**Kick-off: shop-window mannequin that copies the passer-by**

Fashion shops and exhibition organisers want a clothed figure that takes up the posture of the person in front of it. We build to order, ten a year, each for one customer, so colours and details will change between orders.

**The figure**
- Slim female shape for ready-made clothes, equal to a person 1.70 to 1.80 m tall. Plain face, no hands. It need not walk.
- It wears up to 3 kg of clothes, 0.3 kg of that at each wrist. Staff change all garments, trousers included, without removing limbs.
- Head, shoulders, arms, trunk, pelvis and legs all follow. The whole figure turns at least 80° each way. The trunk bends forward or leans sideways 25°, not necessarily both at once. Arms rise 110° forward and 80° sideways, at 100°/s.

**The place**
- Indoors, ten hours a day, in a window with 2.4 m clear height.
- It passes an 850 mm doorway, weighs at most 80 kg, and two people roll it into position.
- One 230 V socket, 1,200 W at most.
- Posture data come over RS-485 from the customer's camera computer, on an 8-pole M12 plug.

**Safety**
- Visitors may reach it. A push of 150 N at 1.5 m must not tip it; the floor may be drilled.
- Fingers must not reach moving machinery in the base.
- An operator 4 m away can stop it. Trunk and raised legs then hold their pose; arms and lower legs may sink slowly but not drop.

**Money**
- Bought parts, outside work and assembly: €25,000 a piece. Ten a year must not have to pay off special tooling.

Processes and suppliers are open.

The designer's answer:

**What the figure must bear**

The clothes are light; reach and posture make the loads. I estimate 0.65 kg for an arm, 2 kg for a leg and 17 kg for the whole figure. These masses must be checked on the scale.

**1. Carry it on a post, not on its legs**

Standing on one bent leg, a 20 kg dressed figure with a 0.2 m lever at the knee needs 20 × 9.81 × 0.2 = 39 N m there. Hanging legs need about 2 N m at the knee. Hanging the figure from above needs a structure in every window, and an arm into its back spoils the clothes. So a 40 mm square steel tube with 3 mm walls rises between the thighs. The visitor's push gives 150 × 1.42 = 213 N m at its foot, about 45 MPa.

The price is trousers: the post passes through their crotch, so they need an opened seam.

**2. Let trunk and pelvis move separately on the post**

A trunk stacked on the pelvis would load the pelvis drive with about 9.81 × 9 × (0.32 sin 12° + 0.2 sin 42°) = 17.7 N m, and every pelvis tilt would need correcting at the waist. Instead the trunk twists on a crossed-roller ring held by the post, and the pelvis rocks beside it with the legs only.

With both legs undressed and spread fully to one side, the pelvis needs about 9.81 × 3.94 × 0.39 × sin 35° = 8.6 N m. A 24 mm crank acting on a 52 mm lever turns the drive's 12 N m into about 25.

**3. Steer the chest with two linear actuators**

Two rotary drives in the slim waist would have to carry the chest through their own bearings. A universal joint carries it here, and two ball-screw actuators in front move it: together they bend it, opposed they lean it. Bent 30° with both arms forward, it needs 9.81 × (0.65 + 0.53 + 0.71) = 18.5 N m for trunk and head, arms, and clothes; the pair gives 23 in bending. With lean added, one actuator bears more; that must be worked out against its 250 N. Their 110 mm stroke covers full bend or full lean, not both at once.

**4. Buy four kinds of drive for 26 axes**

One size everywhere would be too heavy in the arms or too weak at the hips. Few kinds also serve the price and the spares shelf. The four are a 56 mm planetary actuator, with or without a brake, two sizes of bus servo, and the linear actuator.

| Axis | Needs, N m | Rated, N m |
|---|---|---|
| Hip swing at 45° | 5.3 | 12 |
| Shoulder spread, arm level | 3.2 | 8 |
| Shoulder lift, arm level, dressed | 7.3 | 8 |
| Elbow | 0.9 | 2 |

Shoulder lift is the tightest: 9.81 × (1.15 × 0.11 + 0.65 × 0.41 + 0.3 × 0.634 + 1.2 × 0.134). Its peak is 16 N m. Under a tenth to spare on estimated masses is no proof; if weighing uses it up, the lift needs a stronger servo.

Slim crossed-roller bearings take bending off the servos at shoulder swing, arm twist and neck turn. Knees, elbows, shoulder lift and shoulder spread are forks, with an idler bearing opposite the horn.

**5. Turn the post from the side**

A drive under the post would carry its tipping moment. A 165 mm crossed-roller ring carries it instead, and a 30-tooth pinion drives a 180-tooth wheel of module 2. A lid, a skirt and a pinion guard close the teeth. Steel stops stand at 95° each way; the controller stays within 90°.

**6. Keep the base narrow and bolt it down**

The deck is 740 mm across for the doorway. The nearest tipping edge is 285 × cos 28° = 252 mm from the axis, so 59 kg rights itself with 146 N m. The push gives 225 N m: free-standing, it would tip. Ballast alone would bring the whole robot to 225 / (9.81 × 0.252) = 91 kg, over the mass limit. Wider feet with some ballast could match the push, but would be heavier to move and a tighter fit in the doorway. Four M10 floor studs take the difference: with trunk and legs leaning too, (225 + 27 − 146) / 0.345 = 307 N if one bears it all. The anchors must be chosen for that and for the floor.

Six castors serve for moving; eight levelling feet are then wound down to steady it.

**7. Make the skin without moulds**

Moulds for more than twenty shell shapes would never pay at ten a year. The shells are PA12, laser-sintered with mostly 2.2 mm walls, and a customer's change costs only a new file. Behind them, 25 mm leg tubes and 20 mm arm tubes in aluminium carry the load. Shared tees join them.

**8. Stop and hold**

A remote button on a 5 m lead lies in series with one on the rear panel. They open a safety relay, which drops the contactors of three 24 V rails. Eight spring brakes hold pelvis tilt, trunk twist, both waist actuators, and spread and swing of both hips. Arms, neck and knees sink on their gears. Figure turn has no brake, as gravity hardly acts about it. Hip twist has none yet and needs one, for a raised leg on a tilted pelvis.

**9. Lead the cables past the turning joints**

Five cables pass a clamp beside the post, rise in a bow that takes up the turn, and are tied to the post. Hub boards in pelvis and chest split them with a fuse for each branch. Limb drives are chained, with a slack loop at each joint.

**Making**

- Shells, covers, pinion guard and harness clamp: sintered PA12; body shells sanded and painted, the ribbed shoulder covers left black.
- Base plate, flange, brackets and trays: laser-cut steel, folded or milled where needed.
- Hip brackets: 5 mm S355, laser-cut and folded.
- Turn wheel and pinion: laser-cut blanks, hobbed.
- Deck, wheel guard and flat frame plates: laser-cut aluminium.
- Twist blocks, cheeks, tees and hubs: 6061, milled or turned; the universal joint's cross: C45, milled.
- Pins and spacers: turned.
- Limb tubes: sawn and drilled in a jig.
- Bought: drives, bearings, supplies, switchgear, castors, feet and connectors.

**Assembly and service**

1. Fit feet, castors and supplies to the base plate; add ring, wheel, guards, turn drive and switchgear.
2. Bolt on the welded post. Slide the slotted deck round it and close the slot.
3. Fit the pelvis hub, hips and tilt drive, then the legs, their shells sliding on from below.
4. Fit the twist frame, close the pelvis shells, and add twist drive, ring, spine, waist actuators and waist band.
5. Lower on the chest, built aside with its shoulders, and pin the actuators to it.
6. Add head, arms and remaining shells. Home the turn and test the stop.

For service, the deck slides off forward once its edge trim, strip, screws and earth lead are off.

**Check against the brief**

- Figure size: height met, 1,740 mm from sole to crown. Bust, waist and hips must still be checked against a size chart.
- Clothes load: 3 kg allowed for, but not yet shown at the shoulder lift; to be weighed, and tested hot.
- Dressing: tops go on over the arms; missed for ordinary trousers, which need an opened seam. Would the buyer accept pairs opened from the fly to behind the post and its cables, and closed with hook tape?
- Following: every part named in the brief has driven axes; the copying itself is to be tested with the customer's camera.
- Figure turn: met, 90° driven.
- Trunk: met, 30° forward or 30° to a side. Full bend and full lean together are not offered, and large pelvis tilts reduce the twist.
- Arms: met, 130° forward, 90° sideways, both rated at 120°/s.
- Window height: met; waist joint plus stretched arm cannot exceed 1,366 + 295 + 501 = 2,162 mm.
- Doorway: met, 740 mm. Rolling: met by the castors; pull at the deck, not the figure. For that it must get two straps.
- Mass: the budget is 59 kg, the parts as drawn add up to about 67. Both are under 80; to be weighed.
- Power: all drives at rated current take 41 A × 24 V = 984 W, switchgear and logic 17, leaving 199 W for losses. So the supplies must be at least 84% efficient; to be tested. All drives at their peaks together would draw about 2,300 W for up to 3 s, which the controller must prevent.
- Camera data: socket met, 8-pole M12. RS-485 on the host port isn't shown; the controller board must provide it.
- Push: met only when bolted down; missed free-standing. Studs must be in before visitors come near.
- Fingers: teeth guarded, to be tested with a probe; missed at the turning flange, whose screw heads can be reached through the 22 mm gap beside the post and under the deck's open rim. A collar and a rim skirt must close both. Limb joints stay open, a remaining nip risk. Safety scanners round the deck must trip the stop before anyone is within reach; the distance follows from the stopping time, and whoever is to be copied must stand beyond it.
- Stop: the 5 m lead reaches an operator 4 m behind the figure; missed in front, where it must pass round the base. It must be 8 m long, covered where people walk: 4 + 1.2 round the deck + 1 up to the hand = 6.2 m, plus slack. The hips' brakes hold, 16 N m against 5.3, and so does the pelvis', 34 against 8.6. The waist brakes' force isn't stated: the maker must confirm more than 250 × 18.5 / 23 = 201 N each, plus what lean adds. Hip twist has no brake, and a raised leg puts about 1 N m on it when the pelvis is tilted 12°; its drift is to be tested, as is the sinking speed of arms, neck and knees. Both hip twists must get the braked actuator, with room for its extra 12 mm.
- Ten hours a day: brushless drives and shielded bearings; life to be tested.
- Price: not costed; release waits for quotes. Four drive kinds, mould-free shells, cut sheet and shared tees serve it.

**What comes next**

1. Draw in what Rolling, Fingers and Stop ask for: the model that follows has none of it yet, and release waits for all of it.
2. Ask about the trousers; release waits for the answer, as only the buyer can waive that need.
3. Get the quotes; release waits for them too.

design.py (build123d, millimetres) builds the pieces and their assembly, and ends with product, the parts list, where each made piece names the folder of its shop programs. Its other words: bodies: what moves as one, the first standing still; joins: how the copies of a body hold; joints: a tree, each at 0 in the pose drawn; stops: copies that meet at the end of a range; loops: pins that close a linkage; couples: gears, screws, belts and cables; cables: drawn only; order: each copy with the way it comes from, and how far; show: about six seconds of the product at work; beside: lies by the product; carries: the load of its use; yearly: how many are made in a year; spec: the ratings, loads, sizes and flows of such a product; drives: what moves each axis; tools: tool points with their payload; tolerances: datums, sizes and fits that matter, by piece. Part 1 of 5:

FILE: design.py
"""Posture-copying mannequin robot on a post: 26 driven axes and two friction ankles.

Every piece is drawn in the frame of its link, about that link's joint: x to the figure's left, y to its back, z up.
"""

import math
from contextlib import contextmanager
from functools import cache
from itertools import accumulate, cycle
from typing import NamedTuple

from build123d import *


X, Y, Z = Vector(1, 0, 0), Vector(0, 1, 0), Vector(0, 0, 1)
UP = (Align.CENTER, Align.CENTER, Align.MIN)
DOWN = (Align.CENTER, Align.CENTER, Align.MAX)
SIDES = {"left": 1, "right": -1}

# ---------------------------------------------------------------- skeleton
PIVOT_Z, WAIST_Z = 1045, 1366  # pelvis pivot and the spine's universal joint, above the floor
HIP_X, HIP_Y = 100, -35
THIGH, SHIN = 400, 380
COLLAR_X, COLLAR_Y, COLLAR_Z = 36, -35, 198  # shoulder lift pivot, from the waist joint
COLLAR, UPPER_ARM, FOREARM = 134, 280, 220
HEAD_Z = 385  # where the three neck axes meet, from the waist joint


class Pivot(NamedTuple):
    on: str
    moves: str
    at: tuple
    axis: Vector
    low: float
    high: float
    pose: float


AXES = {
    "figure turn": Pivot("base", "post", (0, 0, 0), Z, -95, 95, 24),  # from stop to stop; the controller keeps within 90
    "pelvis tilt": Pivot("post", "pelvis", (0, 0, PIVOT_Z), Y, -12, 12, -6),
    "trunk twist": Pivot("post", "abdomen", (0, 0, WAIST_Z), Z, -40, 40, -3),
    "trunk bend": Pivot("abdomen", "waist cross", (0, 0, 0), X, -15, 30, 7),
    "trunk lean": Pivot("waist cross", "chest", (0, 0, 0), Y, -30, 30, 12),
    "neck turn": Pivot("chest", "neck", (0, COLLAR_Y, HEAD_Z), Z, -45, 45, 0),
    "neck nod": Pivot("neck", "neck cross", (0, 0, 0), X, -25, 25, 0),
    "neck lean": Pivot("neck cross", "head", (0, 0, 0), Y, -25, 25, -4),
}
POSE = {  # shoulder lift, swing, spread, arm twist, elbow; hip twist, spread, swing, knee, ankle
    "left": (4, -6, 22, 15, 27, 1, -8, -9, 3, 5),
    "right": (1, 0, 9, 36, 23, -16, 8, 7, 10, -2),
}
for side, s in SIDES.items():
    limbs = [
        ("shoulder lift", "chest", "collar", (s * COLLAR_X, COLLAR_Y, COLLAR_Z), -s * Y, -10, 20),
        ("shoulder swing", "collar", "shoulder", (s * COLLAR, 0, 0), -X, -40, 130),
        ("shoulder spread", "shoulder", "arm fork", (0, 0, 0), -s * Y, -5, 90),
        ("arm twist", "arm fork", "upper arm", (0, 0, 0), -s * Z, -80, 60),
        ("elbow", "upper arm", "forearm", (0, 0, -UPPER_ARM), -X, 0, 130),
        ("hip twist", "pelvis", "hip yoke", (s * HIP_X, HIP_Y, 0), -s * Z, -25, 10),
        ("hip spread", "hip yoke", "hip cross", (0, 0, 0), -s * Y, -23, 23),
        ("hip swing", "hip cross", "thigh", (0, 0, 0), -X, -45, 45),
        ("knee", "thigh", "shin", (0, 0, -THIGH), X, 0, 90),
        ("ankle", "shin", "foot", (0, 0, -SHIN), X, -40, 50),
    ]
    for (name, on, moves, *rest), pose in zip(limbs, POSE[side]):
        AXES[f"{side} {name}"] = Pivot(on if on in ("chest", "pelvis") else f"{side} {on}", f"{side} {moves}", *rest, pose)

FRAME = {"base": Location()}
for pivot in AXES.values():
    FRAME[pivot.moves] = FRAME[pivot.on] * Pos(pivot.at) * Location((0, 0, 0), pivot.axis, pivot.pose)

# ---------------------------------------------------------------- skin
WALL, SEAM = 2.2, 0.4
# Rows: height, half width, front, back, fullness (2 is an ellipse), and the middle's shift to the side
HEAD_ROWS = [(-49, 7, -66, -52, 2), (-46, 20, -77, -32, 2), (-33, 34, -86, 2, 2.1), (-10, 48, -91, 38, 2.2), (25, 59, -95, 58, 2.2), (60, 66, -97, 70, 2.2),
             (96, 70, -97, 76, 2.2), (126, 64, -88, 66, 2.1), (149, 46, -66, 44, 2), (163, 23, -37, 16, 2), (166, 5, -16, -6, 2)]
CHEST_ROWS = [(18, 107, -120, 34, 2.7), (55, 110, -130, 38, 2.7), (90, 116, -137, 42, 2.7), (125, 123, -133, 45, 2.7), (165, 131, -117, 44, 2.7), (200, 140, -99, 36, 2.7),
              (230, 138, -87, 24, 2.6), (251, 114, -79, 13, 2.4), (263, 76, -75, 6, 2.2), (276, 46, -73, 3, 2.1), (290, 37, -72, 2, 2), (306, 35, -70, 0, 2)]
BUST = (54, 100, 42, 40, 22)  # middle across, height, spread across, spread in height, rise
BAND_ROWS = [(-222, 127, -138, 56, 2.5), (-170, 119, -134, 48, 2.5), (-115, 109, -128, 42, 2.5), (-52, 107, -124, 41, 2.5)]
PELVIS_ROWS = [(-60, 140, -56, 92, 2.8), (-20, 153, -92, 108, 2.8), (20, 158, -116, 112, 2.8), (60, 155, -130, 102, 2.7), (95, 147, -134, 85, 2.6), (145, 130, -132, 58, 2.5)]
BUTTOCK_ROWS = [(-60, 116, -56, 88, 2.8), (-30, 143, -84, 108, 3.3), (-6, 160, -102, 117, 3.6), (25, 160, -118, 115, 3.4), *PELVIS_ROWS[3:]]  # full round the hips' drives, drawn in above the thighs
ARM_ROWS = [(-303, 9, -4, 6, 2.5), (-300, 19, -12, 15, 3), (-293, 23, -19, 24, 4), (-280, 23.5, -21, 30, 4), (-256, 23.5, -22, 35, 3.8), (-222, 29, -26, 38, 2.7),
            (-170, 36, -33, 42, 2.2), (-110, 41, -41, 43, 2.1), (-60, 42, -42, 42, 2), (-20, 42, -42, 42, 2), (12, 40, -40, 40, 2)]
FOREARM_ROWS = [(-226, 21, -19, 22, 2.3), (-190, 23, -21, 24, 2.3), (-140, 28, -26, 30, 2.3), (-85, 33, -30, 35, 2.6), (-45, 34, -28, 36, 2.8), (-10, 33, -25, 34, 2.8), (28, 32, -23, 32, 2.8)]
THIGH_ROWS = [(-434, 14, -28, -10, 2.5), (-432, 26, -43, 8, 3), (-426, 31, -55, 25, 3.5), (-414, 32, -63, 38, 3.5), (-398, 32, -66, 44, 3.5), (-380, 32, -62, 45, 3.4),
              (-364, 33, -52, 46, 3.2), (-334, 51, -54, 51, 2.4), (-260, 61, -64, 62, 2.2), (-180, 68, -75, 73, 2.2), (-100, 71, -80, 80, 2.2), (-20, 71, -79, 82, 2.2)]
SHIN_ROWS = [(-364, 27, -27, 30, 2.2), (-310, 27, -26, 32, 2.2), (-250, 31, -26, 40, 2.2), (-190, 39, -30, 55, 2.2), (-125, 46, -37, 68, 2.3), (-65, 49, -44, 66, 2.5),
             (-15, 50, -48, 54, 2.5), (15, 49, -48, 50, 2.5), (40, 45, -46, 48, 2.5)]
# The foot's rows run from toe to heel: place along it, half width, and its top and sole below the ankle.
FOOT_ROWS = [(-176, 7, 69, 78, 2, 44), (-175, 13, 66, 81, 2, 44), (-169, 25, 61, 85, 2.2, 42), (-150, 39, 54, 87, 2.5, 38), (-120, 44, 46, 88, 2.6, 30), (-80, 37, 32, 87, 2.6, 18), (-44, 29, 12, 87, 2.8, 6),
             (-16, 26, -14, 87, 3.5, 0), (10, 26, -15, 87, 3.5, 0), (32, 25, 10, 86, 2.8, 0), (47, 18, 36, 82, 2.2, 0), (52, 11, 48, 74, 2, 0), (53, 5, 55, 67, 2, 0)]
ALONG_FOOT = Plane((0, 0, 0), x_dir=X, z_dir=Y)


def row_at(rows, place):
    """The row at a fraction of the outline's length, on curves that pass through the given rows and never overshoot them."""
    rows = [(*row, 0)[:6] for row in rows]
    steps = [math.hypot(b[0] - a[0], max(abs(v - u) for u, v in zip(a[1:4], b[1:4]))) for a, b in zip(rows, rows[1:])]
    rates = [[(v - u) / h for u, v in zip(a, b)] for a, b, h in zip(rows, rows[1:], steps)]
    slopes = [rates[0], *([2 * p * q / (p + q) if p * q > 0 else 0 for p, q in zip(a, b)] for a, b in zip(rates, rates[1:])), rates[-1]]
    starts = [0, *accumulate(steps)]
    k = max(i for i in range(len(steps)) if i == 0 or starts[i] <= place * starts[-1])
    t, h = (place * starts[-1] - starts[k]) / steps[k], steps[k]
    return [(1 + 2 * t) * (1 - t) ** 2 * a + t * (1 - t) ** 2 * h * p + t * t * (3 - 2 * t) * b + t * t * (t - 1) * h * q for a, b, p, q in zip(rows[k], rows[k + 1], slopes[k], slopes[k + 1])]


def on_row(row, angle, swell=None):
    z, half, front, back, n, shift = row
    c, s = math.cos(angle), math.sin(angle)
    r = (abs(c) ** n + abs(s) ** n) ** (-1 / n)
    x, y = half * r * c, (front + back) / 2 + (back - front) / 2 * r * s
    if swell and s < 0:
        at_x, at_z, wide, high, rise = swell
        y += rise * s * sum(math.exp(-((x - k * at_x) / wide) ** 2 - ((z - at_z) / high) ** 2) for k in (1, -1))
    return Vector(x + shift, y, z)


def ring(rows, place, inset=0.0, swell=None, count=32):
    """A closed curve round the skin, or inset from it along its normals."""
    row, below, above = (row_at(rows, place + d) for d in (0, -0.004, 0.004))
    points = []
    for k in range(count):
        angle = 2 * math.pi * (k + count // 8) / count
        around = on_row(row, angle + 0.02, swell) - on_row(row, angle - 0.02, swell)
        normal = around.cross(on_row(above, angle, swell) - on_row(below, angle, swell)).normalized()
        points.append(on_row(row, angle, swell) - normal * inset)
    if place in (0, 1):
        points = [Vector(p.X, p.Y, sum(q.Z for q in points) / count) for p in points]
    return Wire([Edge.make_spline(points, periodic=True, parameters=list(range(count + 1)))])


def skin(rows, inset=0.0, swell=None, rings=28):
    """The smooth solid through the rows; with an inset, the room inside its wall."""
    return Solid.make_loft([ring(rows, k / (rings - 1), inset, swell) for k in range(rings)])


def skin_section(rows, z, inset):
    """The skin's flat section at a height, inset."""
    row = min((row_at(rows, k / 600) for k in range(601)), key=lambda r: abs(r[0] - z))
    row = (z, row[1] - inset, row[2] + inset, row[3] - inset, *row[4:])
    return Face(Wire([Edge.make_spline([on_row(row, 2 * math.pi * (k + 3) / 24) for k in range(24)], periodic=True, parameters=list(range(25)))]))


# ---------------------------------------------------------------- screws and their holes
# Every screw that goes into metal is set with medium threadlocker, except at the earth studs and in lock nuts.
PITCH = {3: 0.5, 4: 0.7, 5: 0.8, 6: 1, 8: 1.25, 10: 1.5}
CLEARANCE = {3: 3.4, 4: 4.5, 5: 5.5, 6: 6.6, 8: 9, 10: 11}
COARSE = {3: 3.6}  # ISO 273 coarse, between sintered pieces whose screws lie far apart
CAP = {3: (5.5, 2.5), 4: (7, 3), 5: (8.5, 4), 6: (10, 5), 8: (13, 6), 10: (16, 8)}  # ISO 4762: head, key
BUTTON = {3: (5.7, 1.65), 5: (9.5, 2.75), 8: (14, 4.4)}  # ISO 7380: head, its height
SUNK = 2.24  # ISO 10642: head over thread diameter
HEADS = {"cap": ("Cap screw", "ISO4762"), "sunk": ("Countersunk screw", "ISO10642"), "button": ("Button screw", "ISO7380")}
INSERT = {3: 6, 4: 8}  # heat-set inserts: length by thread
LEAD_IN = 0.4
EDGE_BREAK = 0.4  # milled round the deck and the base plate, on both faces; smaller plates are tumbled
PRESS, JOURNAL_PRESS = 0.01, 0.007  # a bearing's interference: in its seat (N7), and on its journal (m5)
SLIDE = 0.03  # of what is pushed together by hand: a bonded bearing, an idler's pin, a drive's pilot and pin
SLIP = 0.2  # round a pilot that only guides
FLOAT = 0.2  # under a bonded ring: it takes its height from its hub, which is screwed to the horn before the bond sets
RECESS, SPOT, SEAT_PLAY = 2, 1, 0.05  # machined seats: their depth under a ring or a drive, and under a spacer; and their play
TUBE_PLAY = 0.5  # what a spigot has less than the raw bore of its tube


class Bolts(NamedTuple):
    """Equal screws. Each place lies on the face that is screwed into, with z toward the head, which bears at grip."""
    places: list
    m: int
    grip: float
    length: float
    head: str = "cap"

    def at(self, *frames):
        return self._replace(places=[frame * place for frame in frames for place in self.places])


def facing(normal, *points):
    return [Plane(Vector(p), z_dir=normal).location for p in points]


def polar(radius, count, z=0.0, start=0.0):
    return [(radius * math.cos(a), radius * math.sin(a), z) for a in (math.radians(start + 360 * k / count) for k in range(count))]


def bore(places, d, top, bottom):
    with Locations(*[place * Pos(0, 0, bottom) for place in places]):
        Cylinder(d / 2, top - bottom, align=UP, mode=Mode.SUBTRACT)


def clear(bolts, well=0.0, start=0.0, room=1.0, series=CLEARANCE):
    """Clearance holes with the head's seat, and a counterbore of that depth above it."""
    d, head = series[bolts.m], SUNK * bolts.m
    bore(bolts.places, d, bolts.grip, start)
    if bolts.head == "sunk":
        with Locations(*[place * Pos(0, 0, bolts.grip) for place in bolts.places]):
            Cone(d / 2, head / 2, (head - d) / 2, align=DOWN, mode=Mode.SUBTRACT)
    if well:
        bore(bolts.places, CAP[bolts.m][0] + room, bolts.grip + well, bolts.grip)


def tapped(bolts, through=0.0):
    """Tapped holes through that thickness, or blind, with the core drilled on past the thread."""
    pitch = PITCH[bolts.m]
    depth = through or math.ceil(bolts.length - bolts.grip + 1.5 * pitch)
    bore(bolts.places, bolts.m, 0, -depth)
    if not through:
        bore(bolts.places, bolts.m - pitch, 0, -depth - math.ceil(2 * pitch))


def insert_holes(bolts):
    bore(bolts.places, bolts.m + 1, 0, -INSERT[bolts.m] - 2)


def female(places, m, depth):
    return [{"male": False, "d": m, "pitch": PITCH[m], "from": tuple(p.position), "to": tuple((p * Pos(0, 0, -depth)).position)} for p in places]


def outline(*corners, on=Plane.XY):
    """A flat face through corners (u, v), or (u, v, radius) where they are rounded."""
    points, ends, edges = [Vector(*c[:2]) for c in corners], [], []
    for k, (p, corner) in enumerate(zip(points, corners)):
        come, go = (p - points[k - 1]).normalized(), (points[(k + 1) % len(points)] - p).normalized()
        reach = corner[2] * math.tan(math.radians(come.get_angle(go)) / 2) if corner[2:] else 0
        ends.append((p - come * reach, come, p + go * reach))
    for (_, _, last), (start, come, end) in zip(ends[-1:] + ends, ends):
        assert (start - last).dot(come) > -1e-6, f"no room for the radius at {start}"
        edges += [Edge.make_line(last, start)] if (start - last).length > 1e-6 else []
        edges += [Edge.make_tangent_arc(start, come, end)] if (end - start).length > 1e-6 else []
    return on * Face(Wire(edges))


def both_sides(*corners):
    """The corners of a right half, then those of its mirror image."""
    return [*corners, *((-u, *rest) for u, *rest in reversed(corners))]


def block(x, y, z):
    return Solid.make_box(abs(x[1] - x[0]), abs(y[1] - y[0]), abs(z[1] - z[0]), Plane((min(x), min(y), min(z))))


def prism(corners, plane, reach=400):
    """A profile drawn right through the figure."""
    return Solid.extrude(outline(*corners, on=plane.offset(-reach)), plane.z_dir * 2 * reach)


class Strip(NamedTuple):
    """Sheet with square bends. Its middle runs from a start along the plane's two axes in turn, to each of the stops."""
    start: tuple
    stops: tuple
    thickness: float
    radius: float
    on: Plane = Plane.YZ

    def corners(self):
        points = [Vector(*self.start)]
        for k, stop in enumerate(self.stops):
            points.append(Vector(points[-1].X, stop) if k % 2 else Vector(stop, points[-1].Y))
        return points


def bent(strip):
    points, (thickness, radius, on) = strip.corners(), strip[2:]
    ways = [(b - a).normalized() for a, b in zip(points, points[1:])]
    edges = []
    for side in (1, -1):
        across = [Z.cross(w) * side * thickness / 2 for w in ways]
        corners = [(*tuple(p + a + b)[:2], radius if u.cross(v).Z * side > 0 else radius + thickness) for p, a, b, u, v in zip(points[1:], across, across[1:], ways, ways[1:])]
        edges += [tuple(points[0] + across[0])[:2], *corners, tuple(points[-1] + across[-1])[:2]][::side]
    return outline(*edges, on=on)


# ---------------------------------------------------------------- standard parts
BEARINGS = {"625": (5, 16, 5), "686": (6, 13, 5), "688": (8, 16, 5), "6004": (20, 42, 12), "2005": (20, 31, 5), "3005": (30, 41, 5)}
SLIM = {"2005": (10.5, 4.5), "3005": (15, 6)}  # crossed-roller bearings, and the grams of their rings; too thin to press, they are bonded
DOWEL, DOWEL_LENGTH, DOWEL_HOLE = 4, 12, 4.02  # ISO 2338 m6: tight in H7 on one side, sliding in F8 on the other
STANDOFF = 8  # under the boards
NUTS = {3: (5.5, 2.4), 4: (7, 3.2), 6: (10, 5.2), 8: (13, 6.8)}  # ISO 4032: across flats, height


@cache
def make_screw(head, m, length):
    with BuildPart() as screw:
        Cylinder(m / 2, length, align=DOWN)
        chamfer(screw.edges().sort_by(Axis.Z)[0], 0.6 * PITCH[m])
        if head == "cap":
            top, key = m, CAP[m][1]
            Cylinder(CAP[m][0] / 2, top, align=UP)
        elif head == "button":
            top, key = BUTTON[m][1], 0.6 * m
            Cone(BUTTON[m][0] / 2, 0.5 * m, top, align=UP)
        else:
            top, key = 0, 0.6 * m
            Cone(m / 2, SUNK * m / 2, (SUNK - 1) * m / 2, align=DOWN)
        with BuildSketch(Plane.XY.offset(top)):
            RegularPolygon(key / 2, 6, major_radius=False)
        extrude(amount=-0.4 * m, mode=Mode.SUBTRACT)
    return screw.part


@cache
def make_ring(inside, outside, height):
    """A washer, sleeve or bearing ring."""
    with BuildPart() as part:
        Cylinder(outside / 2, height, align=UP)
        Cylinder(inside / 2, height, align=UP, mode=Mode.SUBTRACT)
    return part.part


@cache
def make_set_screw(m, length):
    with BuildPart() as screw:
        Cylinder(m / 2, length, align=DOWN)
        chamfer(screw.edges().sort_by(Axis.Z)[0], 0.6)
        with BuildSketch():
            RegularPolygon(m / 4, 6, major_radius=False)
        extrude(amount=-0.6 * m, mode=Mode.SUBTRACT)
    return screw.part


@cache
def make_dowel():
    with BuildPart() as dowel:
        Cylinder(DOWEL / 2, DOWEL_LENGTH, align=UP)
        chamfer(dowel.edges().filter_by(GeomType.CIRCLE), LEAD_IN)
    return dowel.part


def seat_d(size):
    return round(BEARINGS[size][1] + (SLIDE if size in SLIM else -PRESS), 2)


def journal_d(size):
    return round(BEARINGS[size][0] + (-SLIDE if size in SLIM else JOURNAL_PRESS), 3)


def race(size):
    """Outside diameter of a bearing's inner ring."""
    inside, outside, _ = BEARINGS[size]
    return round(inside + 0.32 * (outside - inside), 1)


@cache
def make_bearing_outer(size):
    _, outside, width = BEARINGS[size]
    with BuildPart() as part:
        Cylinder(outside / 2, width, align=UP)
        Cylinder(race(size) / 2 + 0.05, width, align=UP, mode=Mode.SUBTRACT)
        with Locations((0, 0, 0), (0, 0, width)):  # the shields lie back from the faces
            Cylinder(outside / 2 - 0.16 * (outside - BEARINGS[size][0]), 0.6, mode=Mode.SUBTRACT)
    return part.part


@cache
def make_nut(m, flats, height, collar=0.0):
    with BuildPart() as nut:
        with BuildSketch():
            RegularPolygon(flats / 2, 6, major_radius=False)
        extrude(amount=height)
        if collar:
            Cylinder(0.47 * flats, height + collar, align=UP)
        Hole(m / 2)
    return nut.part


@cache
def make_insert(m):
    with BuildPart() as insert:
        Cylinder((m + 1) / 2, INSERT[m], align=DOWN)
        Hole(m / 2)
    return insert.part


@cache
def make_standoff(m, length):
    with BuildPart() as standoff:
        with BuildSketch():
            RegularPolygon(NUTS[m][0] / 2, 6, major_radius=False)
        extrude(amount=length)
        Cylinder(m / 2, 2 * m, align=DOWN)
        bore([Pos(0, 0, length)], m, 0, -2 * m)
    return standoff.part


class Slewing(NamedTuple):
    """A bolted crossed-roller ring."""
    inside: float
    outside: float
    width: float
    rollers: float
    holes: int
    inner_circle: float
    outer_circle: float
    m: int
    sink: float


BASE_RING = Slewing(80, 165, 22, 124, 10, 97, 148, 5, 5.4)
WAIST_RING = Slewing(20, 70, 12, 41.5, 6, 28, 57, 3, 3.3)


def outer_bolts(ring, length):
    return Bolts(facing(Z, *polar(ring.outer_circle / 2, ring.holes)), ring.m, ring.width - ring.sink, length)


def inner_holes(ring):
    return facing(Z, *polar(ring.inner_circle / 2, ring.holes, ring.width))


@cache
def make_slewing_outer(ring):
    with BuildPart() as part:
        Cylinder(ring.outside / 2, ring.width, align=UP)
        Hole(ring.rollers / 2 + 0.05)
        with Locations((0, 0, ring.width / 2)):
            Cylinder(ring.rollers / 2 + 2.05, ring.width / 3 + 0.1, mode=Mode.SUBTRACT)
        clear(outer_bolts(ring, 0), well=ring.sink)
    return part.part


@cache
def make_slewing_inner(ring):
    with BuildPart() as part:
        Cylinder(ring.rollers / 2, ring.width, align=UP)
        with Locations((0, 0, ring.width / 2)):  # the rollers
            Cylinder(ring.rollers / 2 + 2, ring.width / 3)
        Hole(ring.inside / 2)
        bore(inner_holes(ring), ring.m, 0, -ring.width)
    return part.part


# ---------------------------------------------------------------- drives, all
class Keying(NamedTuple):
    """What locates a piece on a drive's output: a pilot in the middle, and one pin that clocks it and bears the peak torque."""
    pilot: float
    pilot_high: float
    pin: float
    pin_high: float
    pin_at: float


def pilot_and_pin(place, key):
    for x, d, high in ((0, key.pilot, key.pilot_high), (key.pin_at, key.pin, key.pin_high)):
        r = (d - SLIDE) / 2
        with Locations(place * Pos(x, 0, 0)):
            Cylinder(r, high - LEAD_IN, align=UP)
            with Locations((0, 0, high - LEAD_IN)):
                Cone(r, r - LEAD_IN, LEAD_IN, align=UP)


def pilot_hole(place, key, depth, play=SLIP):
    bore([place], key.pilot + play, depth, 0)


def pin_hole(place, key, depth):
    bore([place * Pos(key.pin_at, 0, 0)], key.pin, depth, 0)


def keyed_to(place, key, depth, play=SLIP):
    pilot_hole(place, key, depth, play)
    pin_hole(place, key, depth)


# Planetary actuator: the output's face is z = 0, the case lies behind it.
DRIVE_D, DRIVE_NOSE, DRIVE_OUTPUT_D, DRIVE_KEY = 56, 7, 34, Keying(10, 2, 4, 4, 12)
DRIVE_LENGTH, BRAKED_LENGTH = 60, 72
DRIVE_FRONT = facing(Z, *polar(24, 4, -DRIVE_NOSE, 45))
DRIVE_OUTPUT = facing(Z, *polar(DRIVE_KEY.pin_at, 4, 0, 45))
DRIVE_THREAD = 9


def drive_rear(length):
    return facing(-Z, *polar(24, 4, -length, 45))


def drive_sockets(length):
    """In and out, side by side."""
    return [Rot(0, 0, a) * Plane((0, DRIVE_D / 2, 16 - length), Z, Y).location for a in (-12, 12)]


SOCKET, SOCKET_KEY, LATCH = (11, 6, 4), (3, 1), (0.5, 1.5)  # the latch's barb catches at the foot of the key's groove
POWER_SOCKET = (16, 6, 5)  # the planetary actuators pass on a whole leg's current: two power poles and one pair
PLUG_BODY, BOOT_D, BOOT = (13, 8), 5.5, 5
PLUG_EXITS = {"Low plug": (-Y, 3.2), "Left plug": (-X, 9.2), "Right plug": (X, 9.2)}  # the way that the lead leaves, and its height


def socket_room(play, mode, size=SOCKET):
    (long, wide, deep), (key_wide, key_out) = size, SOCKET_KEY
    Box(long - play, wide - play, deep - play, align=DOWN, mode=mode)
    with Locations((0, wide / 2, 0)):
        Box(key_wide - play, 2 * key_out - play, deep - play, align=DOWN, mode=mode)
        with Locations((0, 0, play - deep)):
            Box(key_wide - play, 2 * (key_out + LATCH[0]) - play, LATCH[1] - 1.5 * play, align=UP, mode=mode)


def socket(place, size=SOCKET):
    """A keyed socket for the bus plug, or for the larger power plug."""
    with BuildPart(mode=Mode.PRIVATE) as room:
        socket_room(0, Mode.ADD, size)
        Box(*size, align=UP)
    add(place * room.part, mode=Mode.SUBTRACT)


def boot_end(plug):
    way, high = PLUG_EXITS[plug]
    return facing(way, way * (abs(way.dot(Vector(PLUG_BODY))) / 2 + BOOT) + Z * high)[0]


@cache
def make_bus_plug(plug):
    high = PLUG_EXITS[plug][1] + BOOT_D / 2 + 0.25
    with BuildPart() as part:
        with BuildSketch():
            RectangleRounded(*PLUG_BODY, 1.5)
        extrude(amount=high)
        socket_room(0.1, Mode.ADD)
        with Locations(boot_end(plug)):
            Cylinder(BOOT_D / 2, BOOT + 1, align=DOWN)
        with Locations((0, 1, high)):  # a thumb on this pad frees the latch
            Box(6, 5, 0.8, align=UP)
    return part.part


@cache
def make_drive_case(length):
    with BuildPart() as case:
        with Locations((0, 0, -DRIVE_NOSE)):
            Cylinder(DRIVE_D / 2, length - DRIVE_NOSE, align=DOWN)
        chamfer(case.edges().filter_by(GeomType.CIRCLE), 0.5)
        bore([Location()], DRIVE_OUTPUT_D + 0.1, -DRIVE_NOSE, -DRIVE_NOSE - 10.05)
        bore([Location()], DRIVE_OUTPUT_D + 4.1, -DRIVE_NOSE - 3.95, -DRIVE_NOSE - 10.05)
        bore(DRIVE_FRONT + drive_rear(length), 4, 0, -DRIVE_THREAD)
        for place in drive_sockets(length):
            socket(place, POWER_SOCKET)
    return case.part


@cache
def make_drive_output():
    with BuildPart() as output:
        Cylinder(DRIVE_OUTPUT_D / 2, DRIVE_NOSE + 10, align=DOWN)
        pilot_and_pin(Location(), DRIVE_KEY)
        with Locations((0, 0, -DRIVE_NOSE - 4)):  # its crossed-roller bearing
            Cylinder(DRIVE_OUTPUT_D / 2 + 2, 6, align=DOWN)
        bore(DRIVE_OUTPUT, 4, 0, -DRIVE_THREAD)
    return output.part


def drive_window(place):
    bore([place], DRIVE_OUTPUT_D + 1, 1, -DRIVE_NOSE)


class Servo(NamedTuple):
    """A bus servo about the middle of its axis: horn toward +z, tail toward -y."""
    name: str
    width: float
    head: float
    tail: float
    thick: float
    horn_high: float
    horn_d: float
    horn_circle: float
    pilot: float
    register: float  # a collar round the horn, turned with the seat of the output bearing
    idler: str
    face_hole: tuple
    tail_hole: tuple
    flank_rows: tuple
    flank_z: float

    @property
    def horn(self):
        return self.thick / 2 + self.horn_high

    @property
    def key(self):
        return Keying(self.pilot, 1.5, 2, 2.5, self.horn_circle / 2)

    def horn_holes(self):
        return facing(Z, *polar(self.horn_circle / 2, 4, self.horn, 45))

    def face_holes(self, side):
        return facing(side * Z, *[(k * self.face_hole[0], -self.face_hole[1], side * self.thick / 2) for k in (1, -1)])

    def tail_holes(self):
        return facing(-Y, *[(i * self.tail_hole[0], -self.tail, k * self.tail_hole[1]) for i in (1, -1) for k in (1, -1)])

    def flank_holes(self, side, rows=None):
        return facing(side * X, *[(side * self.width / 2, -y, k * self.flank_z) for y in rows or self.flank_rows for k in (1, -1)])

    def case_holes(self):
        return [hole for side in (1, -1) for hole in self.face_holes(side) + self.flank_holes(side)] + self.tail_holes()

    def socket(self, side):
        """Its key lies toward the tail."""
        return Plane((side * self.width / 2, 8 - self.tail, 0), side * Z, side * X).location


LARGE = Servo("Large servo", 40, 20, 48, 46, 3, 28, 20, 8, 34, "688", (14, 37), (6, 18), (30, 0), 12)
SMALL = Servo("Small servo", 28, 12, 34, 34, 2, 20, 14, 5, 24, "686", (9, 24), (4.5, 13.5), (16,), 9)
SERVO_THREAD = 7


@cache
def make_servo_case(servo):
    w = servo.width / 2
    with BuildPart() as case:
        extrude(outline(*both_sides((w, -servo.tail, 2), (w, servo.head, 0.6 * w))), servo.thick / 2, both=True)
        top = Pos(0, 0, servo.thick / 2)
        with Locations(top):
            Cylinder((servo.register - SLIDE) / 2, servo.horn_high - 0.5, align=UP)
        chamfer(case.edges().sort_by(Axis.Z)[-1], 0.3)
        bore([top], servo.horn_d + 0.1, servo.horn_high, -7.05)
        bore([top], servo.horn_d + 2.1, -3.95, -7.05)
        _, outside, width = BEARINGS[servo.idler]
        back = facing(-Z, (0, 0, -servo.thick / 2))
        bore(back, outside + SLIDE, 0, -width)
        bore(back, outside - 2, 0, -width - 1)
        bore(servo.case_holes(), 3, 0, -SERVO_THREAD)
        for side in (1, -1):
            socket(servo.socket(side))
    return case.part


@cache
def make_servo_horn(servo):
    with BuildPart() as horn:
        with Locations((0, 0, servo.horn)):
            Cylinder(servo.horn_d / 2, servo.horn_high + 7, align=DOWN)
        pilot_and_pin(Pos(0, 0, servo.horn), servo.key)
        with Locations((0, 0, servo.thick / 2 - 4)):  # its output bearing
            Cylinder(servo.horn_d / 2 + 1, 3, align=DOWN)
        bore(servo.horn_holes(), 3, 0, -SERVO_THREAD)
    return horn.part


# Linear actuator: along z from the lower ball's centre, the eyes' bores along y, the motor toward +x.
# As in a spine, the two ranges share the stroke: full lean at 0 to 15 degrees of bend, full bend up to 15 of lean. That takes 174 to 274 from eye to eye.
# Whatever pose is asked for, each actuator's own driver stops it 3 short of either end.
STRUT_SHUT, STRUT_STROKE, STRUT_TUBE, STRUT_D, STRUT_ROD = 170, 110, 150, 16, 9
EYE_D, EYE_WIDTH, BALL_D, BALL_NECK, BALL_SEAT, BALL_LENGTH = 21, 5, 15, 9, 14, 20
STRUT_MOTOR = (19, 20, 22, 88)  # off the axis, diameter, from, to
STRUT_SOCKET = Plane((STRUT_MOTOR[0], 0, STRUT_MOTOR[2]), Y, -Z).location


def eye():
    with Locations(Plane.XZ):
        Cylinder(EYE_D / 2, EYE_WIDTH)


@cache
def make_strut_case():
    off, d, low, high = STRUT_MOTOR
    with BuildPart() as case:
        eye()
        with Locations((0, 0, BALL_D / 2)):
            Box(10, EYE_WIDTH, low, align=UP)
        with BuildSketch(Plane.XY.offset(low)):  # belt housing
            with Locations((off / 2, 0)):
                SlotCenterToCenter(off, d + 1)
        extrude(amount=12)
        with Locations((off, 0, low)):
            Cylinder(d / 2, high - low, align=UP)
        with Locations((0, 0, low)):
            Cylinder(STRUT_D / 2, STRUT_TUBE - low, align=UP)
        with Locations((0, 0, STRUT_TUBE)):  # wiper collar
            Cylinder(STRUT_D / 2 + 1, 4, align=DOWN)
        bore([Location()], STRUT_ROD + 0.1, STRUT_TUBE, 14 + BALL_D / 2)
        Sphere(BALL_D / 2 + 0.05, mode=Mode.SUBTRACT)
        socket(STRUT_SOCKET)
    return case.part


@cache
def make_strut_rod():
    """About the upper ball's centre."""
    with BuildPart() as rod:
        eye()
        with Locations((0, 0, -BALL_D / 2)):
            Box(7, EYE_WIDTH, 12, align=DOWN)
        with Locations((0, 0, -16)):
            Cylinder(STRUT_ROD / 2, STRUT_SHUT - 30 - BALL_D / 2, align=DOWN)
        Sphere(BALL_D / 2 + 0.05, mode=Mode.SUBTRACT)
    return rod.part


@cache
def make_strut_ball():
    """With its two conical spacers. Their seats are so wide that the screw's preload keeps them shut, and the screw is not bent."""
    with BuildPart() as ball:
        Sphere(BALL_D / 2)
        Cylinder(BALL_NECK / 2, BALL_LENGTH)
        with Locations(*facing(Z, (0, 0, BALL_LENGTH / 2)), *facing(-Z, (0, 0, -BALL_LENGTH / 2))):
            Cylinder(BALL_SEAT / 2, 1, align=DOWN)
            with Locations((0, 0, -1)):
                Cone(BALL_NECK / 2, BALL_SEAT / 2, 2.5, align=DOWN)
        Hole(2.55)
    return ball.part


# ---------------------------------------------------------------- base
# Things round the base are drawn at its front, and turned to their place.
DECK_D, DECK_Z, DECK_T, DECK_HOLE = 740, 150, 5, 85
TRIM_T, TRIM_LIP = 1.5, 4  # rubber edging of the deck's opening
DECK_SLOT, DECK_GAP = 52, 0.5  # behind the post, so that the deck slides off forward for service
FISHPLATE, FISHPLATES = (116, 25, 5), [Pos(0, y, 0) for y in (90, 330)]
PLATE_R, PLATE_Z, PLATE_T, PLATE_HOLE = 250, 22, 12, 134
PLATE_TOP = PLATE_Z + PLATE_T
FEET = [Rot(0, 0, k * a) * Pos(0, -285, 0) for a in (25.5, 104, 160) for k in (1, -1)]
SIDE_FEET = [Rot(0, 0, a) * Pos(0, -278, 0) for a in (58.5, -71)]
ANCHORS = [Rot(0, 0, k * a) * Pos(0, -208, 0) for a in (25.5, 166) for k in (1, -1)]  # for M10 floor studs with a nut on each side, where the public can push the figure
FOOT_HIGH, FOOT_STUD, FOOT_LIFT, PILLAR_D = 10, 40, 5, 20  # wound up by its lift, a foot leaves the robot on its castors
CASTORS = [Rot(0, 0, a) for a in (4.5, 124, -124)]
CASTOR_AT, CASTOR_HIGH, CASTOR_TRAIL, CASTOR_WHEEL = (41, -306), 70, 16, 50
CASTOR_PLATE, CASTOR_SWIVEL = (48, 34, 2), (62, 118)  # and how the two of a pair stand
BRACKET_W, BRACKET_T = 156, 5
SUPPLIES, LONG_SUPPLY = [Rot(0, 0, 42), Rot(0, 0, -42)], Rot(0, 0, 76)
SUPPLY, SUPPLY_FACE = (125, 56, 116), -311
LONG, LONG_SHIFT = (215, 30, 115), 12
TERMINALS, TERMINAL_PITCH = 9, 11
TRAY_T, STRAP_W, STRAP_X, STRAP_DROP = 2, 14, 44, 54
PANEL, PANEL_Y, PANEL_W, PANEL_TOP = Rot(0, 0, 180), -296, 150, 136
INLET_AT, STOP_AT, LINK_AT, REMOTE_AT = (-48, 88), (40, 88), (-8, 88), (-8, 116)
REMOTE, REMOTE_SIZE = Pos(60, 440, 0), (68, 68, 53)  # the operator's stop button, put down behind the base
REMOTE_GLAND = Plane((0, -REMOTE_SIZE[1] / 2 - 20, 14), X, -Y).location
FILTER, FILTER_SIZE = Rot(0, 0, -63) * Pos(0, -298, PLATE_TOP), (36, 50, 32)
RELAY, RELAY_SIZE = Rot(0, 0, 140) * Pos(0, -234, PLATE_TOP), (112, 22.5, 100)
CONTACTORS, CONTACTOR_SIZE = [Rot(0, 0, -107.5 - 9 * k) * Pos(0, -221, PLATE_TOP) * Rot(0, 0, 90) for k in range(3)], (36, 30, 47)  # for rails A, B and C
FUSES, FUSES_SIZE = Rot(0, 0, -140) * Pos(0, -222, PLATE_TOP), (50, 44, 36)
LOGIC, LOGIC_SIZE = Rot(0, 0, 139) * Pos(0, -206, PLATE_TOP), (78, 28, 51)
CONTROLLER, CONTROLLER_SIZE = Rot(0, 0, -86) * Pos(0, -236, PLATE_TOP), (112, 84)
CONTROLLER_PLUGS = {name: (x, 33) for name, x in (("relay", -41), ("supply", -30), ("host", -19), ("pelvis", -4), ("chest", 14), ("home", 29), ("turn", 41))}
BOARD_T, BOARD_EDGE = 1.6, 4.5
MODULE, WHEEL_TEETH, PINION_TEETH, BACKLASH = 2, 180, 30, 0.15
# The mesh is located all the way: ring, spacer and wheel by seats and a spigot, the drive's plate by the seats of its spacers, the pinion by its pilot.
SPACER_T, BEARING_SPACER_D, WHEEL_BORE, WHEEL_T, PINION_T = 7, 114, 70, 10, 12
RING_SEAT = Pos(0, 0, PLATE_TOP - RECESS)
WHEEL_Z = PLATE_TOP - RECESS + BASE_RING.width + SPACER_T - SPOT
PINION_AT = Rot(0, 0, 102) * Pos(0, -MODULE * (WHEEL_TEETH + PINION_TEETH) / 2, WHEEL_Z + WHEEL_T + 1)
TURN_DRIVE = PINION_AT * Rot(180, 0, 0)
DRIVE_PLATE_T = 6
SPACER_D, DRIVE_ROOM = 18, WHEEL_Z + WHEEL_T + 2 - PLATE_TOP
DRIVE_SPACER = DRIVE_ROOM + 2 * SPOT
GUARD_T, SKIRT_T, GUARD_GAP = 4, 2, 2.5
GUARD_Z, WHEEL_ROOM = PLATE_TOP - SPOT + DRIVE_SPACER, MODULE * (WHEEL_TEETH / 2 + 1) + GUARD_GAP
GUARD_TOP, SKIRT_HIGH = GUARD_Z + GUARD_T, GUARD_Z - PLATE_TOP - 0.5
SKIRT_START, SKIRT_SWEEP = 24.5, 335  # it ends at both sides of the pinion guard
GUARD_POSTS = [Rot(0, 0, a) * Pos(0, -199, PLATE_TOP - SPOT) for a in (40, -40, 158, -152)]
# A screw's head under the wheel meets a stop post at each end of the turn
DOG_R, DOG_ANGLE, STOP_POST = 165, 162, WHEEL_Z - 2 - PLATE_TOP + SPOT
DOG_LEAD = 2 * math.degrees(math.asin((SPACER_D - SEAT_PLAY + CAP[8][0]) / 4 / DOG_R))
STOP_POSTS = [Rot(0, 0, DOG_ANGLE + a) * Pos(DOG_R, 0, PLATE_TOP - SPOT) for a in (AXES["figure turn"].low - DOG_LEAD, AXES["figure turn"].high + DOG_LEAD)]
# A slot in the wheel lies under the home sensor through one half of the turn: the sensor tells the side, and the slot's end is the middle
HOME_R, HOME_ANGLE, HOME_SLOT, HOME_SWEEP, SENSOR_LENGTH = 99, 240, 16, 105, 30
SENSOR = Rot(0, 0, HOME_ANGLE) * Pos(HOME_R, 0, WHEEL_Z + WHEEL_T + 1)
FLANGE_D, FLANGE_T = 160, 10
FLANGE_Z = WHEEL_Z + WHEEL_T
POST, POST_WALL, POST_TOP, PLUG = 40, 3, 1005, 90
RELIEF = 3.25  # an inside corner that a 6 mm cutter finishes
POST_FOOT, POST_PLAY = FLANGE_Z + FLANGE_T - RECESS, 0.4  # the post stands on the floor of a pocket in its flange
HARNESS, TIES = 9, (540, 690, 885)  # its thickness on the post, and the heights of its ties; the top one lies at the thigh's open side
# The harness: each cable's diameter, and its place across the clamp and across the post. Between clamp and first tie it hangs in a bow, and twists round the post.
HARNESS_CABLES = {"rail A": (9, 20, 14.5), "rail B": (9, 9, 5.5), "pelvis bus": (6, -0.5, -2), "rail C": (8, -10, -9), "chest bus": (6, -19.5, -16)}
CLAMP, CLAMP_SIZE, CLAMP_CAP = Pos(-100, 0, 104), (22, 72), 9  # holds it clear of the turning flange
CLIP_T = 1.2  # P-clips on the wheel guard, by cable: its diameter, its circle, and their angles
CLIPS = {"inlet": (7, 178, (-166, -128, -80)), "mains": (7, 178, (-14, 14)), "rail B": (9, 150, (14, -25, -62)), "rail C": (8, 150, (150, 184))}
LEAD_POST = 70  # the other mains leads are clipped on posts, next to their terminals
POST_CLIPS = {"filter": [FILTER * Pos(12.5, 23, LEAD_POST)],
              **{run: [Rot(0, 0, a) * Pos(0, -r, PLATE_TOP + LEAD_POST) * Rot(0, 0, turn) for a, r, turn in places]
                 for run, places in (("servo supply", ((62, 232, 90), (85, 250, 90))), ("logic supply", ((104, 251, -90), (120, 218, 110))))}}
RELAY_FUSE, RELAY_FUSE_SIZE = Rot(0, 0, 133) * Pos(0, -174, GUARD_TOP), (24, 16, 22)
BRACKET_STRIP = Strip((-222, PLATE_Z - BRACKET_T / 2), (-PLATE_R - 3 - 1.5 * BRACKET_T, CASTOR_HIGH + BRACKET_T / 2, CASTOR_AT[1] - 17), BRACKET_T, BRACKET_T)
TRAY_STRIP = Strip((-220, PLATE_Z - TRAY_T / 2), (SUPPLY_FACE - 1.5 * TRAY_T, PLATE_Z + 14), TRAY_T, TRAY_T)
STRAP_STRIP = Strip((-228, PLATE_TOP + TRAY_T / 2), (SUPPLY_FACE + SUPPLY[1] + TRAY_T, PLATE_Z + SUPPLY[2] + TRAY_T / 2, SUPPLY_FACE - TRAY_T, PLATE_Z + SUPPLY[2] - STRAP_DROP), TRAY_T, TRAY_T)
PANEL_STRIP = Strip((-218, PLATE_TOP + TRAY_T / 2), (PANEL_Y + TRAY_T / 2, PANEL_TOP), TRAY_T, TRAY_T)

DECK_BOLTS = Bolts(facing(Z, (0, 0, DECK_Z - DECK_T)), 4, DECK_T, 12, "sunk")
FISH_BOLTS, STRIP_BOLTS = (Bolts(facing(Z, (-x, 0, DECK_Z - DECK_T), (x, 0, DECK_Z - DECK_T)), 4, DECK_T, 10, "sunk") for x in (48, 14))
BRACKET_BOLTS = Bolts(facing(-Z, *[(x, -235, PLATE_Z) for x in (-55, 0, 55)]), 6, BRACKET_T, 16)
CASTOR_BOLTS = Bolts(facing(-Z, *[(i * 20, k * 12.5, 0) for i in (1, -1) for k in (1, -1)]), 4, CASTOR_PLATE[2], 6)
CASTOR_SEATS = [Pos(s * CASTOR_AT[0], CASTOR_AT[1], CASTOR_HIGH) for s in (-1, 1)]
TRAY_BOLTS = Bolts(facing(-Z, (-20, -232, PLATE_Z), (20, -232, PLATE_Z)), 5, TRAY_T, 12)
SUPPLY_BOLTS = Bolts(facing(-Z, *[(x, SUPPLY_FACE + 22, PLATE_Z) for x in (-40, 40)]), 4, TRAY_T, 6)
LONG_BOLTS = Bolts(facing(-Z, *[(LONG_SHIFT + x, SUPPLY_FACE + 18, PLATE_Z) for x in (-75, 75)]), 4, TRAY_T, 6)
STRAP_BOLTS = Bolts(facing(Z, (0, -236, PLATE_TOP)), 5, TRAY_T, 12)
STRAPS = [turn * Pos(k * STRAP_X, 0, 0) for turn in SUPPLIES for k in (1, -1)]
PANEL_BOLTS = Bolts(facing(Z, (-50, -230, PLATE_TOP), (50, -230, PLATE_TOP)), 5, TRAY_T, 12)
BASE_RING_BOLTS = outer_bolts(BASE_RING, 25).at(RING_SEAT)
WHEEL_BOLTS = Bolts(inner_holes(BASE_RING), 5, SPACER_T + WHEEL_T - SPOT, 25, "sunk").at(RING_SEAT)
FLANGE_BOLTS = Bolts(facing(Z, *polar(65, 6, FLANGE_Z, 30)), 10, FLANGE_T, 20)
PINION_BOLTS = Bolts(DRIVE_OUTPUT, 4, PINION_T, 20)
FRONT_BOLTS = Bolts(DRIVE_FRONT, 4, DRIVE_PLATE_T, 12, "sunk")
SPACER_BOLTS = Bolts(facing(Z, *[(x, -16, PLATE_TOP - SPOT - PINION_AT.position.Z) for x in (-42, 42)]), 6, DRIVE_SPACER + DRIVE_PLATE_T - SPOT, 55)
GUARD_BOLTS = Bolts(GUARD_POSTS, 6, DRIVE_SPACER + GUARD_T, 55)
DOG_BOLT = Bolts(facing(-Z, *polar(DOG_R, 1, WHEEL_Z, DOG_ANGLE)), 8, 0, WHEEL_T)
STOP_BOLTS = Bolts([place * Rot(180, 0, 0) for place in STOP_POSTS], 8, PLATE_T - SPOT, 25)
CLAMP_BOLTS = Bolts(facing(Z, *[(0, k * (CLAMP_SIZE[1] / 2 - 6), GUARD_TOP - CLAMP.position.Z) for k in (1, -1)]), 4, CLAMP.position.Z + CLAMP_CAP - GUARD_TOP, 40)
CLEVIS_T = 8
CLEVIS_BOLTS = Bolts(facing(-Y, *[(0, POST_WALL + TUBE_PLAY / 2 - POST / 2, POST_TOP - z) for z in (12, PLUG - 12)]), 8, POST_WALL + TUBE_PLAY / 2 + CLEVIS_T, 25, "button")
EARTH_T = 0.8  # of a ring terminal, and of the toothed washer under it

EARTH_BOLTS = Bolts(facing(Z, (20, 204, PLATE_TOP), (-20, 204, PLATE_TOP)), 4, 2 * EARTH_T, 10)  # the inlet's own, and the bonding leads'
PANEL_STUD = Bolts(facing(-Y, (LINK_AT[0], PANEL_Y + TRAY_T, 58)), 4, TRAY_T, 10)
DECK_STUD = DECK_BOLTS.at(Pos(-70, 215, 0))
HALF_TURN = Rot(0, 0, 180)


def lug_bolts(size):
    """The two screws through a box's end lugs."""
    return Bolts(facing(Z, (-size[0] / 2 - 6, 0, 0), (size[0] / 2 + 6, 0, 0)), 4, 2, 10)


def clip_places(run):
    """The cable runs along each place's y, round the guard."""
    _, radius, angles = CLIPS[run]
    return [Rot(0, 0, a) * Pos(0, -radius, GUARD_TOP) * Rot(0, 0, 90) for a in angles]


def clip_bolt(d):
    m, gap = (4, 8) if d > 4 else (3, 5)
    return Bolts(facing(Z, (d / 2 + gap, 0, 0)), m, 2 * CLIP_T, 6)


def clipped_by(d, hole, way):
    """The place of a clip whose screw is in that hole, and lies that way from its cable."""
    return Plane(hole.position - way * clip_bolt(d).places[0].position.X, way, Plane(hole).z_dir).location


def board_holes(size):
    return facing(Z, *[(i * (size[0] / 2 - BOARD_EDGE), k * (size[1] / 2 - BOARD_EDGE), 0) for i in (1, -1) for k in (1, -1)])


def make_base_plate():
    with BuildPart() as plate:
        with BuildSketch(Plane.XY.offset(PLATE_Z)):
            Circle(PLATE_R)
            with Locations(*FEET, *SIDE_FEET):
                with Locations((0, 30)):
                    SlotCenterToCenter(60, PILLAR_D + 2, rotation=90)
            with Locations(FILTER * Pos(0, 25, -PLATE_TOP)):
                RectangleRounded(FILTER_SIZE[0] + 24, 70, 8)
            with Locations(CONTROLLER * Pos(0, 0, -PLATE_TOP)):
                RectangleRounded(CONTROLLER_SIZE[0] + 6, CONTROLLER_SIZE[1] + 6, 8)
            Circle(PLATE_HOLE / 2, mode=Mode.SUBTRACT)
            with PolarLocations(135, 6, 42):
                Circle(38, mode=Mode.SUBTRACT)
        extrude(amount=PLATE_T)
        bore(FEET + SIDE_FEET, CLEARANCE[8], PLATE_TOP, PLATE_Z)
        bore(ANCHORS, CLEARANCE[10], PLATE_TOP, PLATE_Z)
        bore([RING_SEAT], BASE_RING.outside + SEAT_PLAY, RECESS, 0)
        bore(SPACER_BOLTS.at(PINION_AT).places + GUARD_POSTS + STOP_POSTS, SPACER_D, SPOT, 0)
        clear(STOP_BOLTS)
        for bolts in (BRACKET_BOLTS.at(*CASTORS), TRAY_BOLTS.at(*SUPPLIES, LONG_SUPPLY), STRAP_BOLTS.at(*STRAPS), PANEL_BOLTS.at(PANEL), BASE_RING_BOLTS, SPACER_BOLTS.at(PINION_AT),
                      lug_bolts(FILTER_SIZE).at(FILTER), lug_bolts(RELAY_SIZE).at(RELAY), lug_bolts(FUSES_SIZE).at(FUSES), lug_bolts(LOGIC_SIZE).at(LOGIC), GUARD_BOLTS, EARTH_BOLTS,
                      lug_bolts(CONTACTOR_SIZE).at(*CONTACTORS), *(clip_bolt(7).at(place * Pos(0, 0, -LEAD_POST)) for run in POST_CLIPS.values() for place in run)):
            tapped(bolts, through=PLATE_T)
        bore([CONTROLLER * hole for hole in board_holes(CONTROLLER_SIZE)], 3, 0, -PLATE_T)
    return plate.part


def make_castor_bracket():
    with BuildPart() as bracket:
        extrude(bent(BRACKET_STRIP), BRACKET_W / 2, both=True)
        clear(BRACKET_BOLTS)
        tapped(CASTOR_BOLTS.at(*CASTOR_SEATS), through=BRACKET_T)
    return bracket.part


def make_deck_pillar():
    with BuildPart() as pillar:
        with Locations((0, 0, PLATE_TOP)):
            Cylinder(PILLAR_D / 2, DECK_Z - DECK_T - PLATE_TOP, align=UP)
        chamfer(pillar.edges().filter_by(GeomType.CIRCLE), 0.5)
        tapped(DECK_BOLTS)
        tapped(Bolts(facing(-Z, (0, 0, PLATE_TOP)), 8, PLATE_TOP - FOOT_HIGH, FOOT_STUD + FOOT_LIFT))
    return pillar.part


def deck_part(slot, mode, *bolts):
    with BuildPart() as part:
        with BuildSketch(Plane.XY.offset(DECK_Z)):
            Circle(DECK_D / 2)
            Circle(DECK_HOLE / 2 + TRIM_T, mode=Mode.SUBTRACT)
            Rectangle(slot, DECK_D, align=(Align.CENTER, Align.MIN), mode=mode)
        extrude(amount=-DECK_T)
        for holes in bolts:
            clear(holes)
    return part.part


def make_deck():
    return deck_part(DECK_SLOT, Mode.SUBTRACT, DECK_BOLTS.at(*FEET), FISH_BOLTS.at(*FISHPLATES), DECK_STUD)


def make_deck_strip():
    return deck_part(DECK_SLOT - 2 * DECK_GAP, Mode.INTERSECT, STRIP_BOLTS.at(*FISHPLATES))


def make_fishplate():
    with BuildPart() as plate:
        with BuildSketch(Plane.XY.offset(DECK_Z - DECK_T)):
            RectangleRounded(*FISHPLATE[:2], 5)
        extrude(amount=-FISHPLATE[2])
        for bolts in (FISH_BOLTS, STRIP_BOLTS):
            tapped(bolts, through=FISHPLATE[2])
    return plate.part


def tray(width, depth, shift, bolts):
    with BuildPart() as part:
        extrude(Pos(shift, 0, 0) * bent(TRAY_STRIP), width / 2, both=True)
        for k in (1, -1):  # a tongue reaches under the base plate
            add(prism([(k * 34, -219), (shift + k * width / 2, SUPPLY_FACE + depth), (k * 200, SUPPLY_FACE + depth), (k * 200, -219)], Plane.XY), mode=Mode.SUBTRACT)
        clear(TRAY_BOLTS)
        clear(bolts)
    return part.part


def make_supply_tray():
    return tray(SUPPLY[0] + 8, SUPPLY[1] - 6, 0, SUPPLY_BOLTS)


def make_long_tray():
    return tray(LONG[0] - 15, LONG[1], LONG_SHIFT, LONG_BOLTS)


def make_supply_strap():
    """Bolted behind a supply, it hooks over its top and holds it down."""
    with BuildPart() as strap:
        extrude(bent(STRAP_STRIP), STRAP_W / 2, both=True)
        clear(STRAP_BOLTS)
    return strap.part


def on_panel(at):
    return Plane((at[0], PANEL_Y, at[1]), X, -Y).location


def make_rear_panel():
    with BuildPart() as panel:
        extrude(bent(PANEL_STRIP), PANEL_W / 2, both=True)
        clear(PANEL_BOLTS)
        clear(PANEL_STUD)
        with BuildSketch(Plane(on_panel(INLET_AT))):  # IEC 60320 C14 inlet with switch
            RectangleRounded(27.5, 47.5, 1)
        extrude(amount=-TRAY_T, mode=Mode.SUBTRACT)
        bore([on_panel(STOP_AT)], 22.3, 0, -TRAY_T)  # IEC 60947 22 mm button
        bore([on_panel(LINK_AT), on_panel(REMOTE_AT)], 12.2, 0, -TRAY_T)  # M12 sockets
    return panel.part


def gear_outline(teeth):
    """Involute teeth of 20 degrees, one of them centred on +x."""
    pitch = MODULE * teeth / 2
    base, root, tip = pitch * math.cos(math.radians(20)), pitch - 1.25 * MODULE, pitch + MODULE
    involute = lambda r: math.tan(math.acos(base / r)) - math.acos(base / r) if r > base else 0
    half = lambda r: (math.pi * MODULE / 2 - BACKLASH) / (2 * pitch) + involute(pitch) - involute(r)
    at = lambda r, a: Vector(r * math.cos(a), r * math.sin(a))
    edges = []
    for k in range(teeth):
        a, b = 2 * math.pi * k / teeth, 2 * math.pi * (k + 1) / teeth
        edges += [Edge.make_three_point_arc(*[at(r, a - half(r)) for r in (root, pitch, tip)]), Edge.make_line(at(tip, a - half(tip)), at(tip, a + half(tip))),
                  Edge.make_three_point_arc(*[at(r, a + half(r)) for r in (tip, pitch, root)]), Edge.make_line(at(root, a + half(root)), at(root, b - half(root)))]
    return Face(Wire(edges))


def make_turn_wheel(toothed=True):
    with BuildPart() as wheel:
        with BuildSketch(Plane.XY.offset(WHEEL_Z)):
            add(gear_outline(WHEEL_TEETH)) if toothed else Circle(MODULE * (WHEEL_TEETH / 2 + 1))
            Circle(WHEEL_BORE / 2, mode=Mode.SUBTRACT)
            with PolarLocations(141, 12, DOG_ANGLE + 15):
                Circle(27, mode=Mode.SUBTRACT)
            SlotArc(CenterArc((0, 0), HOME_R, HOME_ANGLE + math.degrees(HOME_SLOT / 2 / HOME_R), HOME_SWEEP), HOME_SLOT, mode=Mode.SUBTRACT)
        extrude(amount=WHEEL_T)
        bore([Pos(0, 0, WHEEL_Z)], BEARING_SPACER_D, SPOT, 0)
        clear(WHEEL_BOLTS)
        for bolts in (FLANGE_BOLTS, DOG_BOLT):
            tapped(bolts, through=WHEEL_T)
    return wheel.part


def make_turn_pinion(toothed=True):
    with BuildPart() as pinion:
        with BuildSketch():
            add(gear_outline(PINION_TEETH)) if toothed else Circle(MODULE * (PINION_TEETH / 2 + 1))
        extrude(amount=PINION_T)
        keyed_to(Location(), DRIVE_KEY, PINION_T, play=0)
        clear(PINION_BOLTS)
    return pinion.part


def make_bearing_spacer(turned=False):
    """It gives the inner ring a turned face, and centres the wheel on the ring's bore."""
    with BuildPart() as spacer:
        with Locations(RING_SEAT * Pos(0, 0, BASE_RING.width)):
            Cylinder((BEARING_SPACER_D - SEAT_PLAY) / 2, SPACER_T, align=UP)
            Cylinder((BASE_RING.inside - SLIDE) / 2, 4, align=DOWN)
        ends = spacer.edges().filter_by(GeomType.CIRCLE).sort_by(Axis.Z)
        chamfer([ends[0], ends[-1]], 0.3)
        Hole(WHEEL_BORE / 2)
        if not turned:
            bore(WHEEL_BOLTS.places, CLEARANCE[5], SPACER_T, 0)
    return spacer.part


def drive_plate_outline():
    return outline(*both_sides((24, -32, 10), (54, 8, 8), (54, 32, 10)), on=Plane.XY.offset(-DRIVE_NOSE))
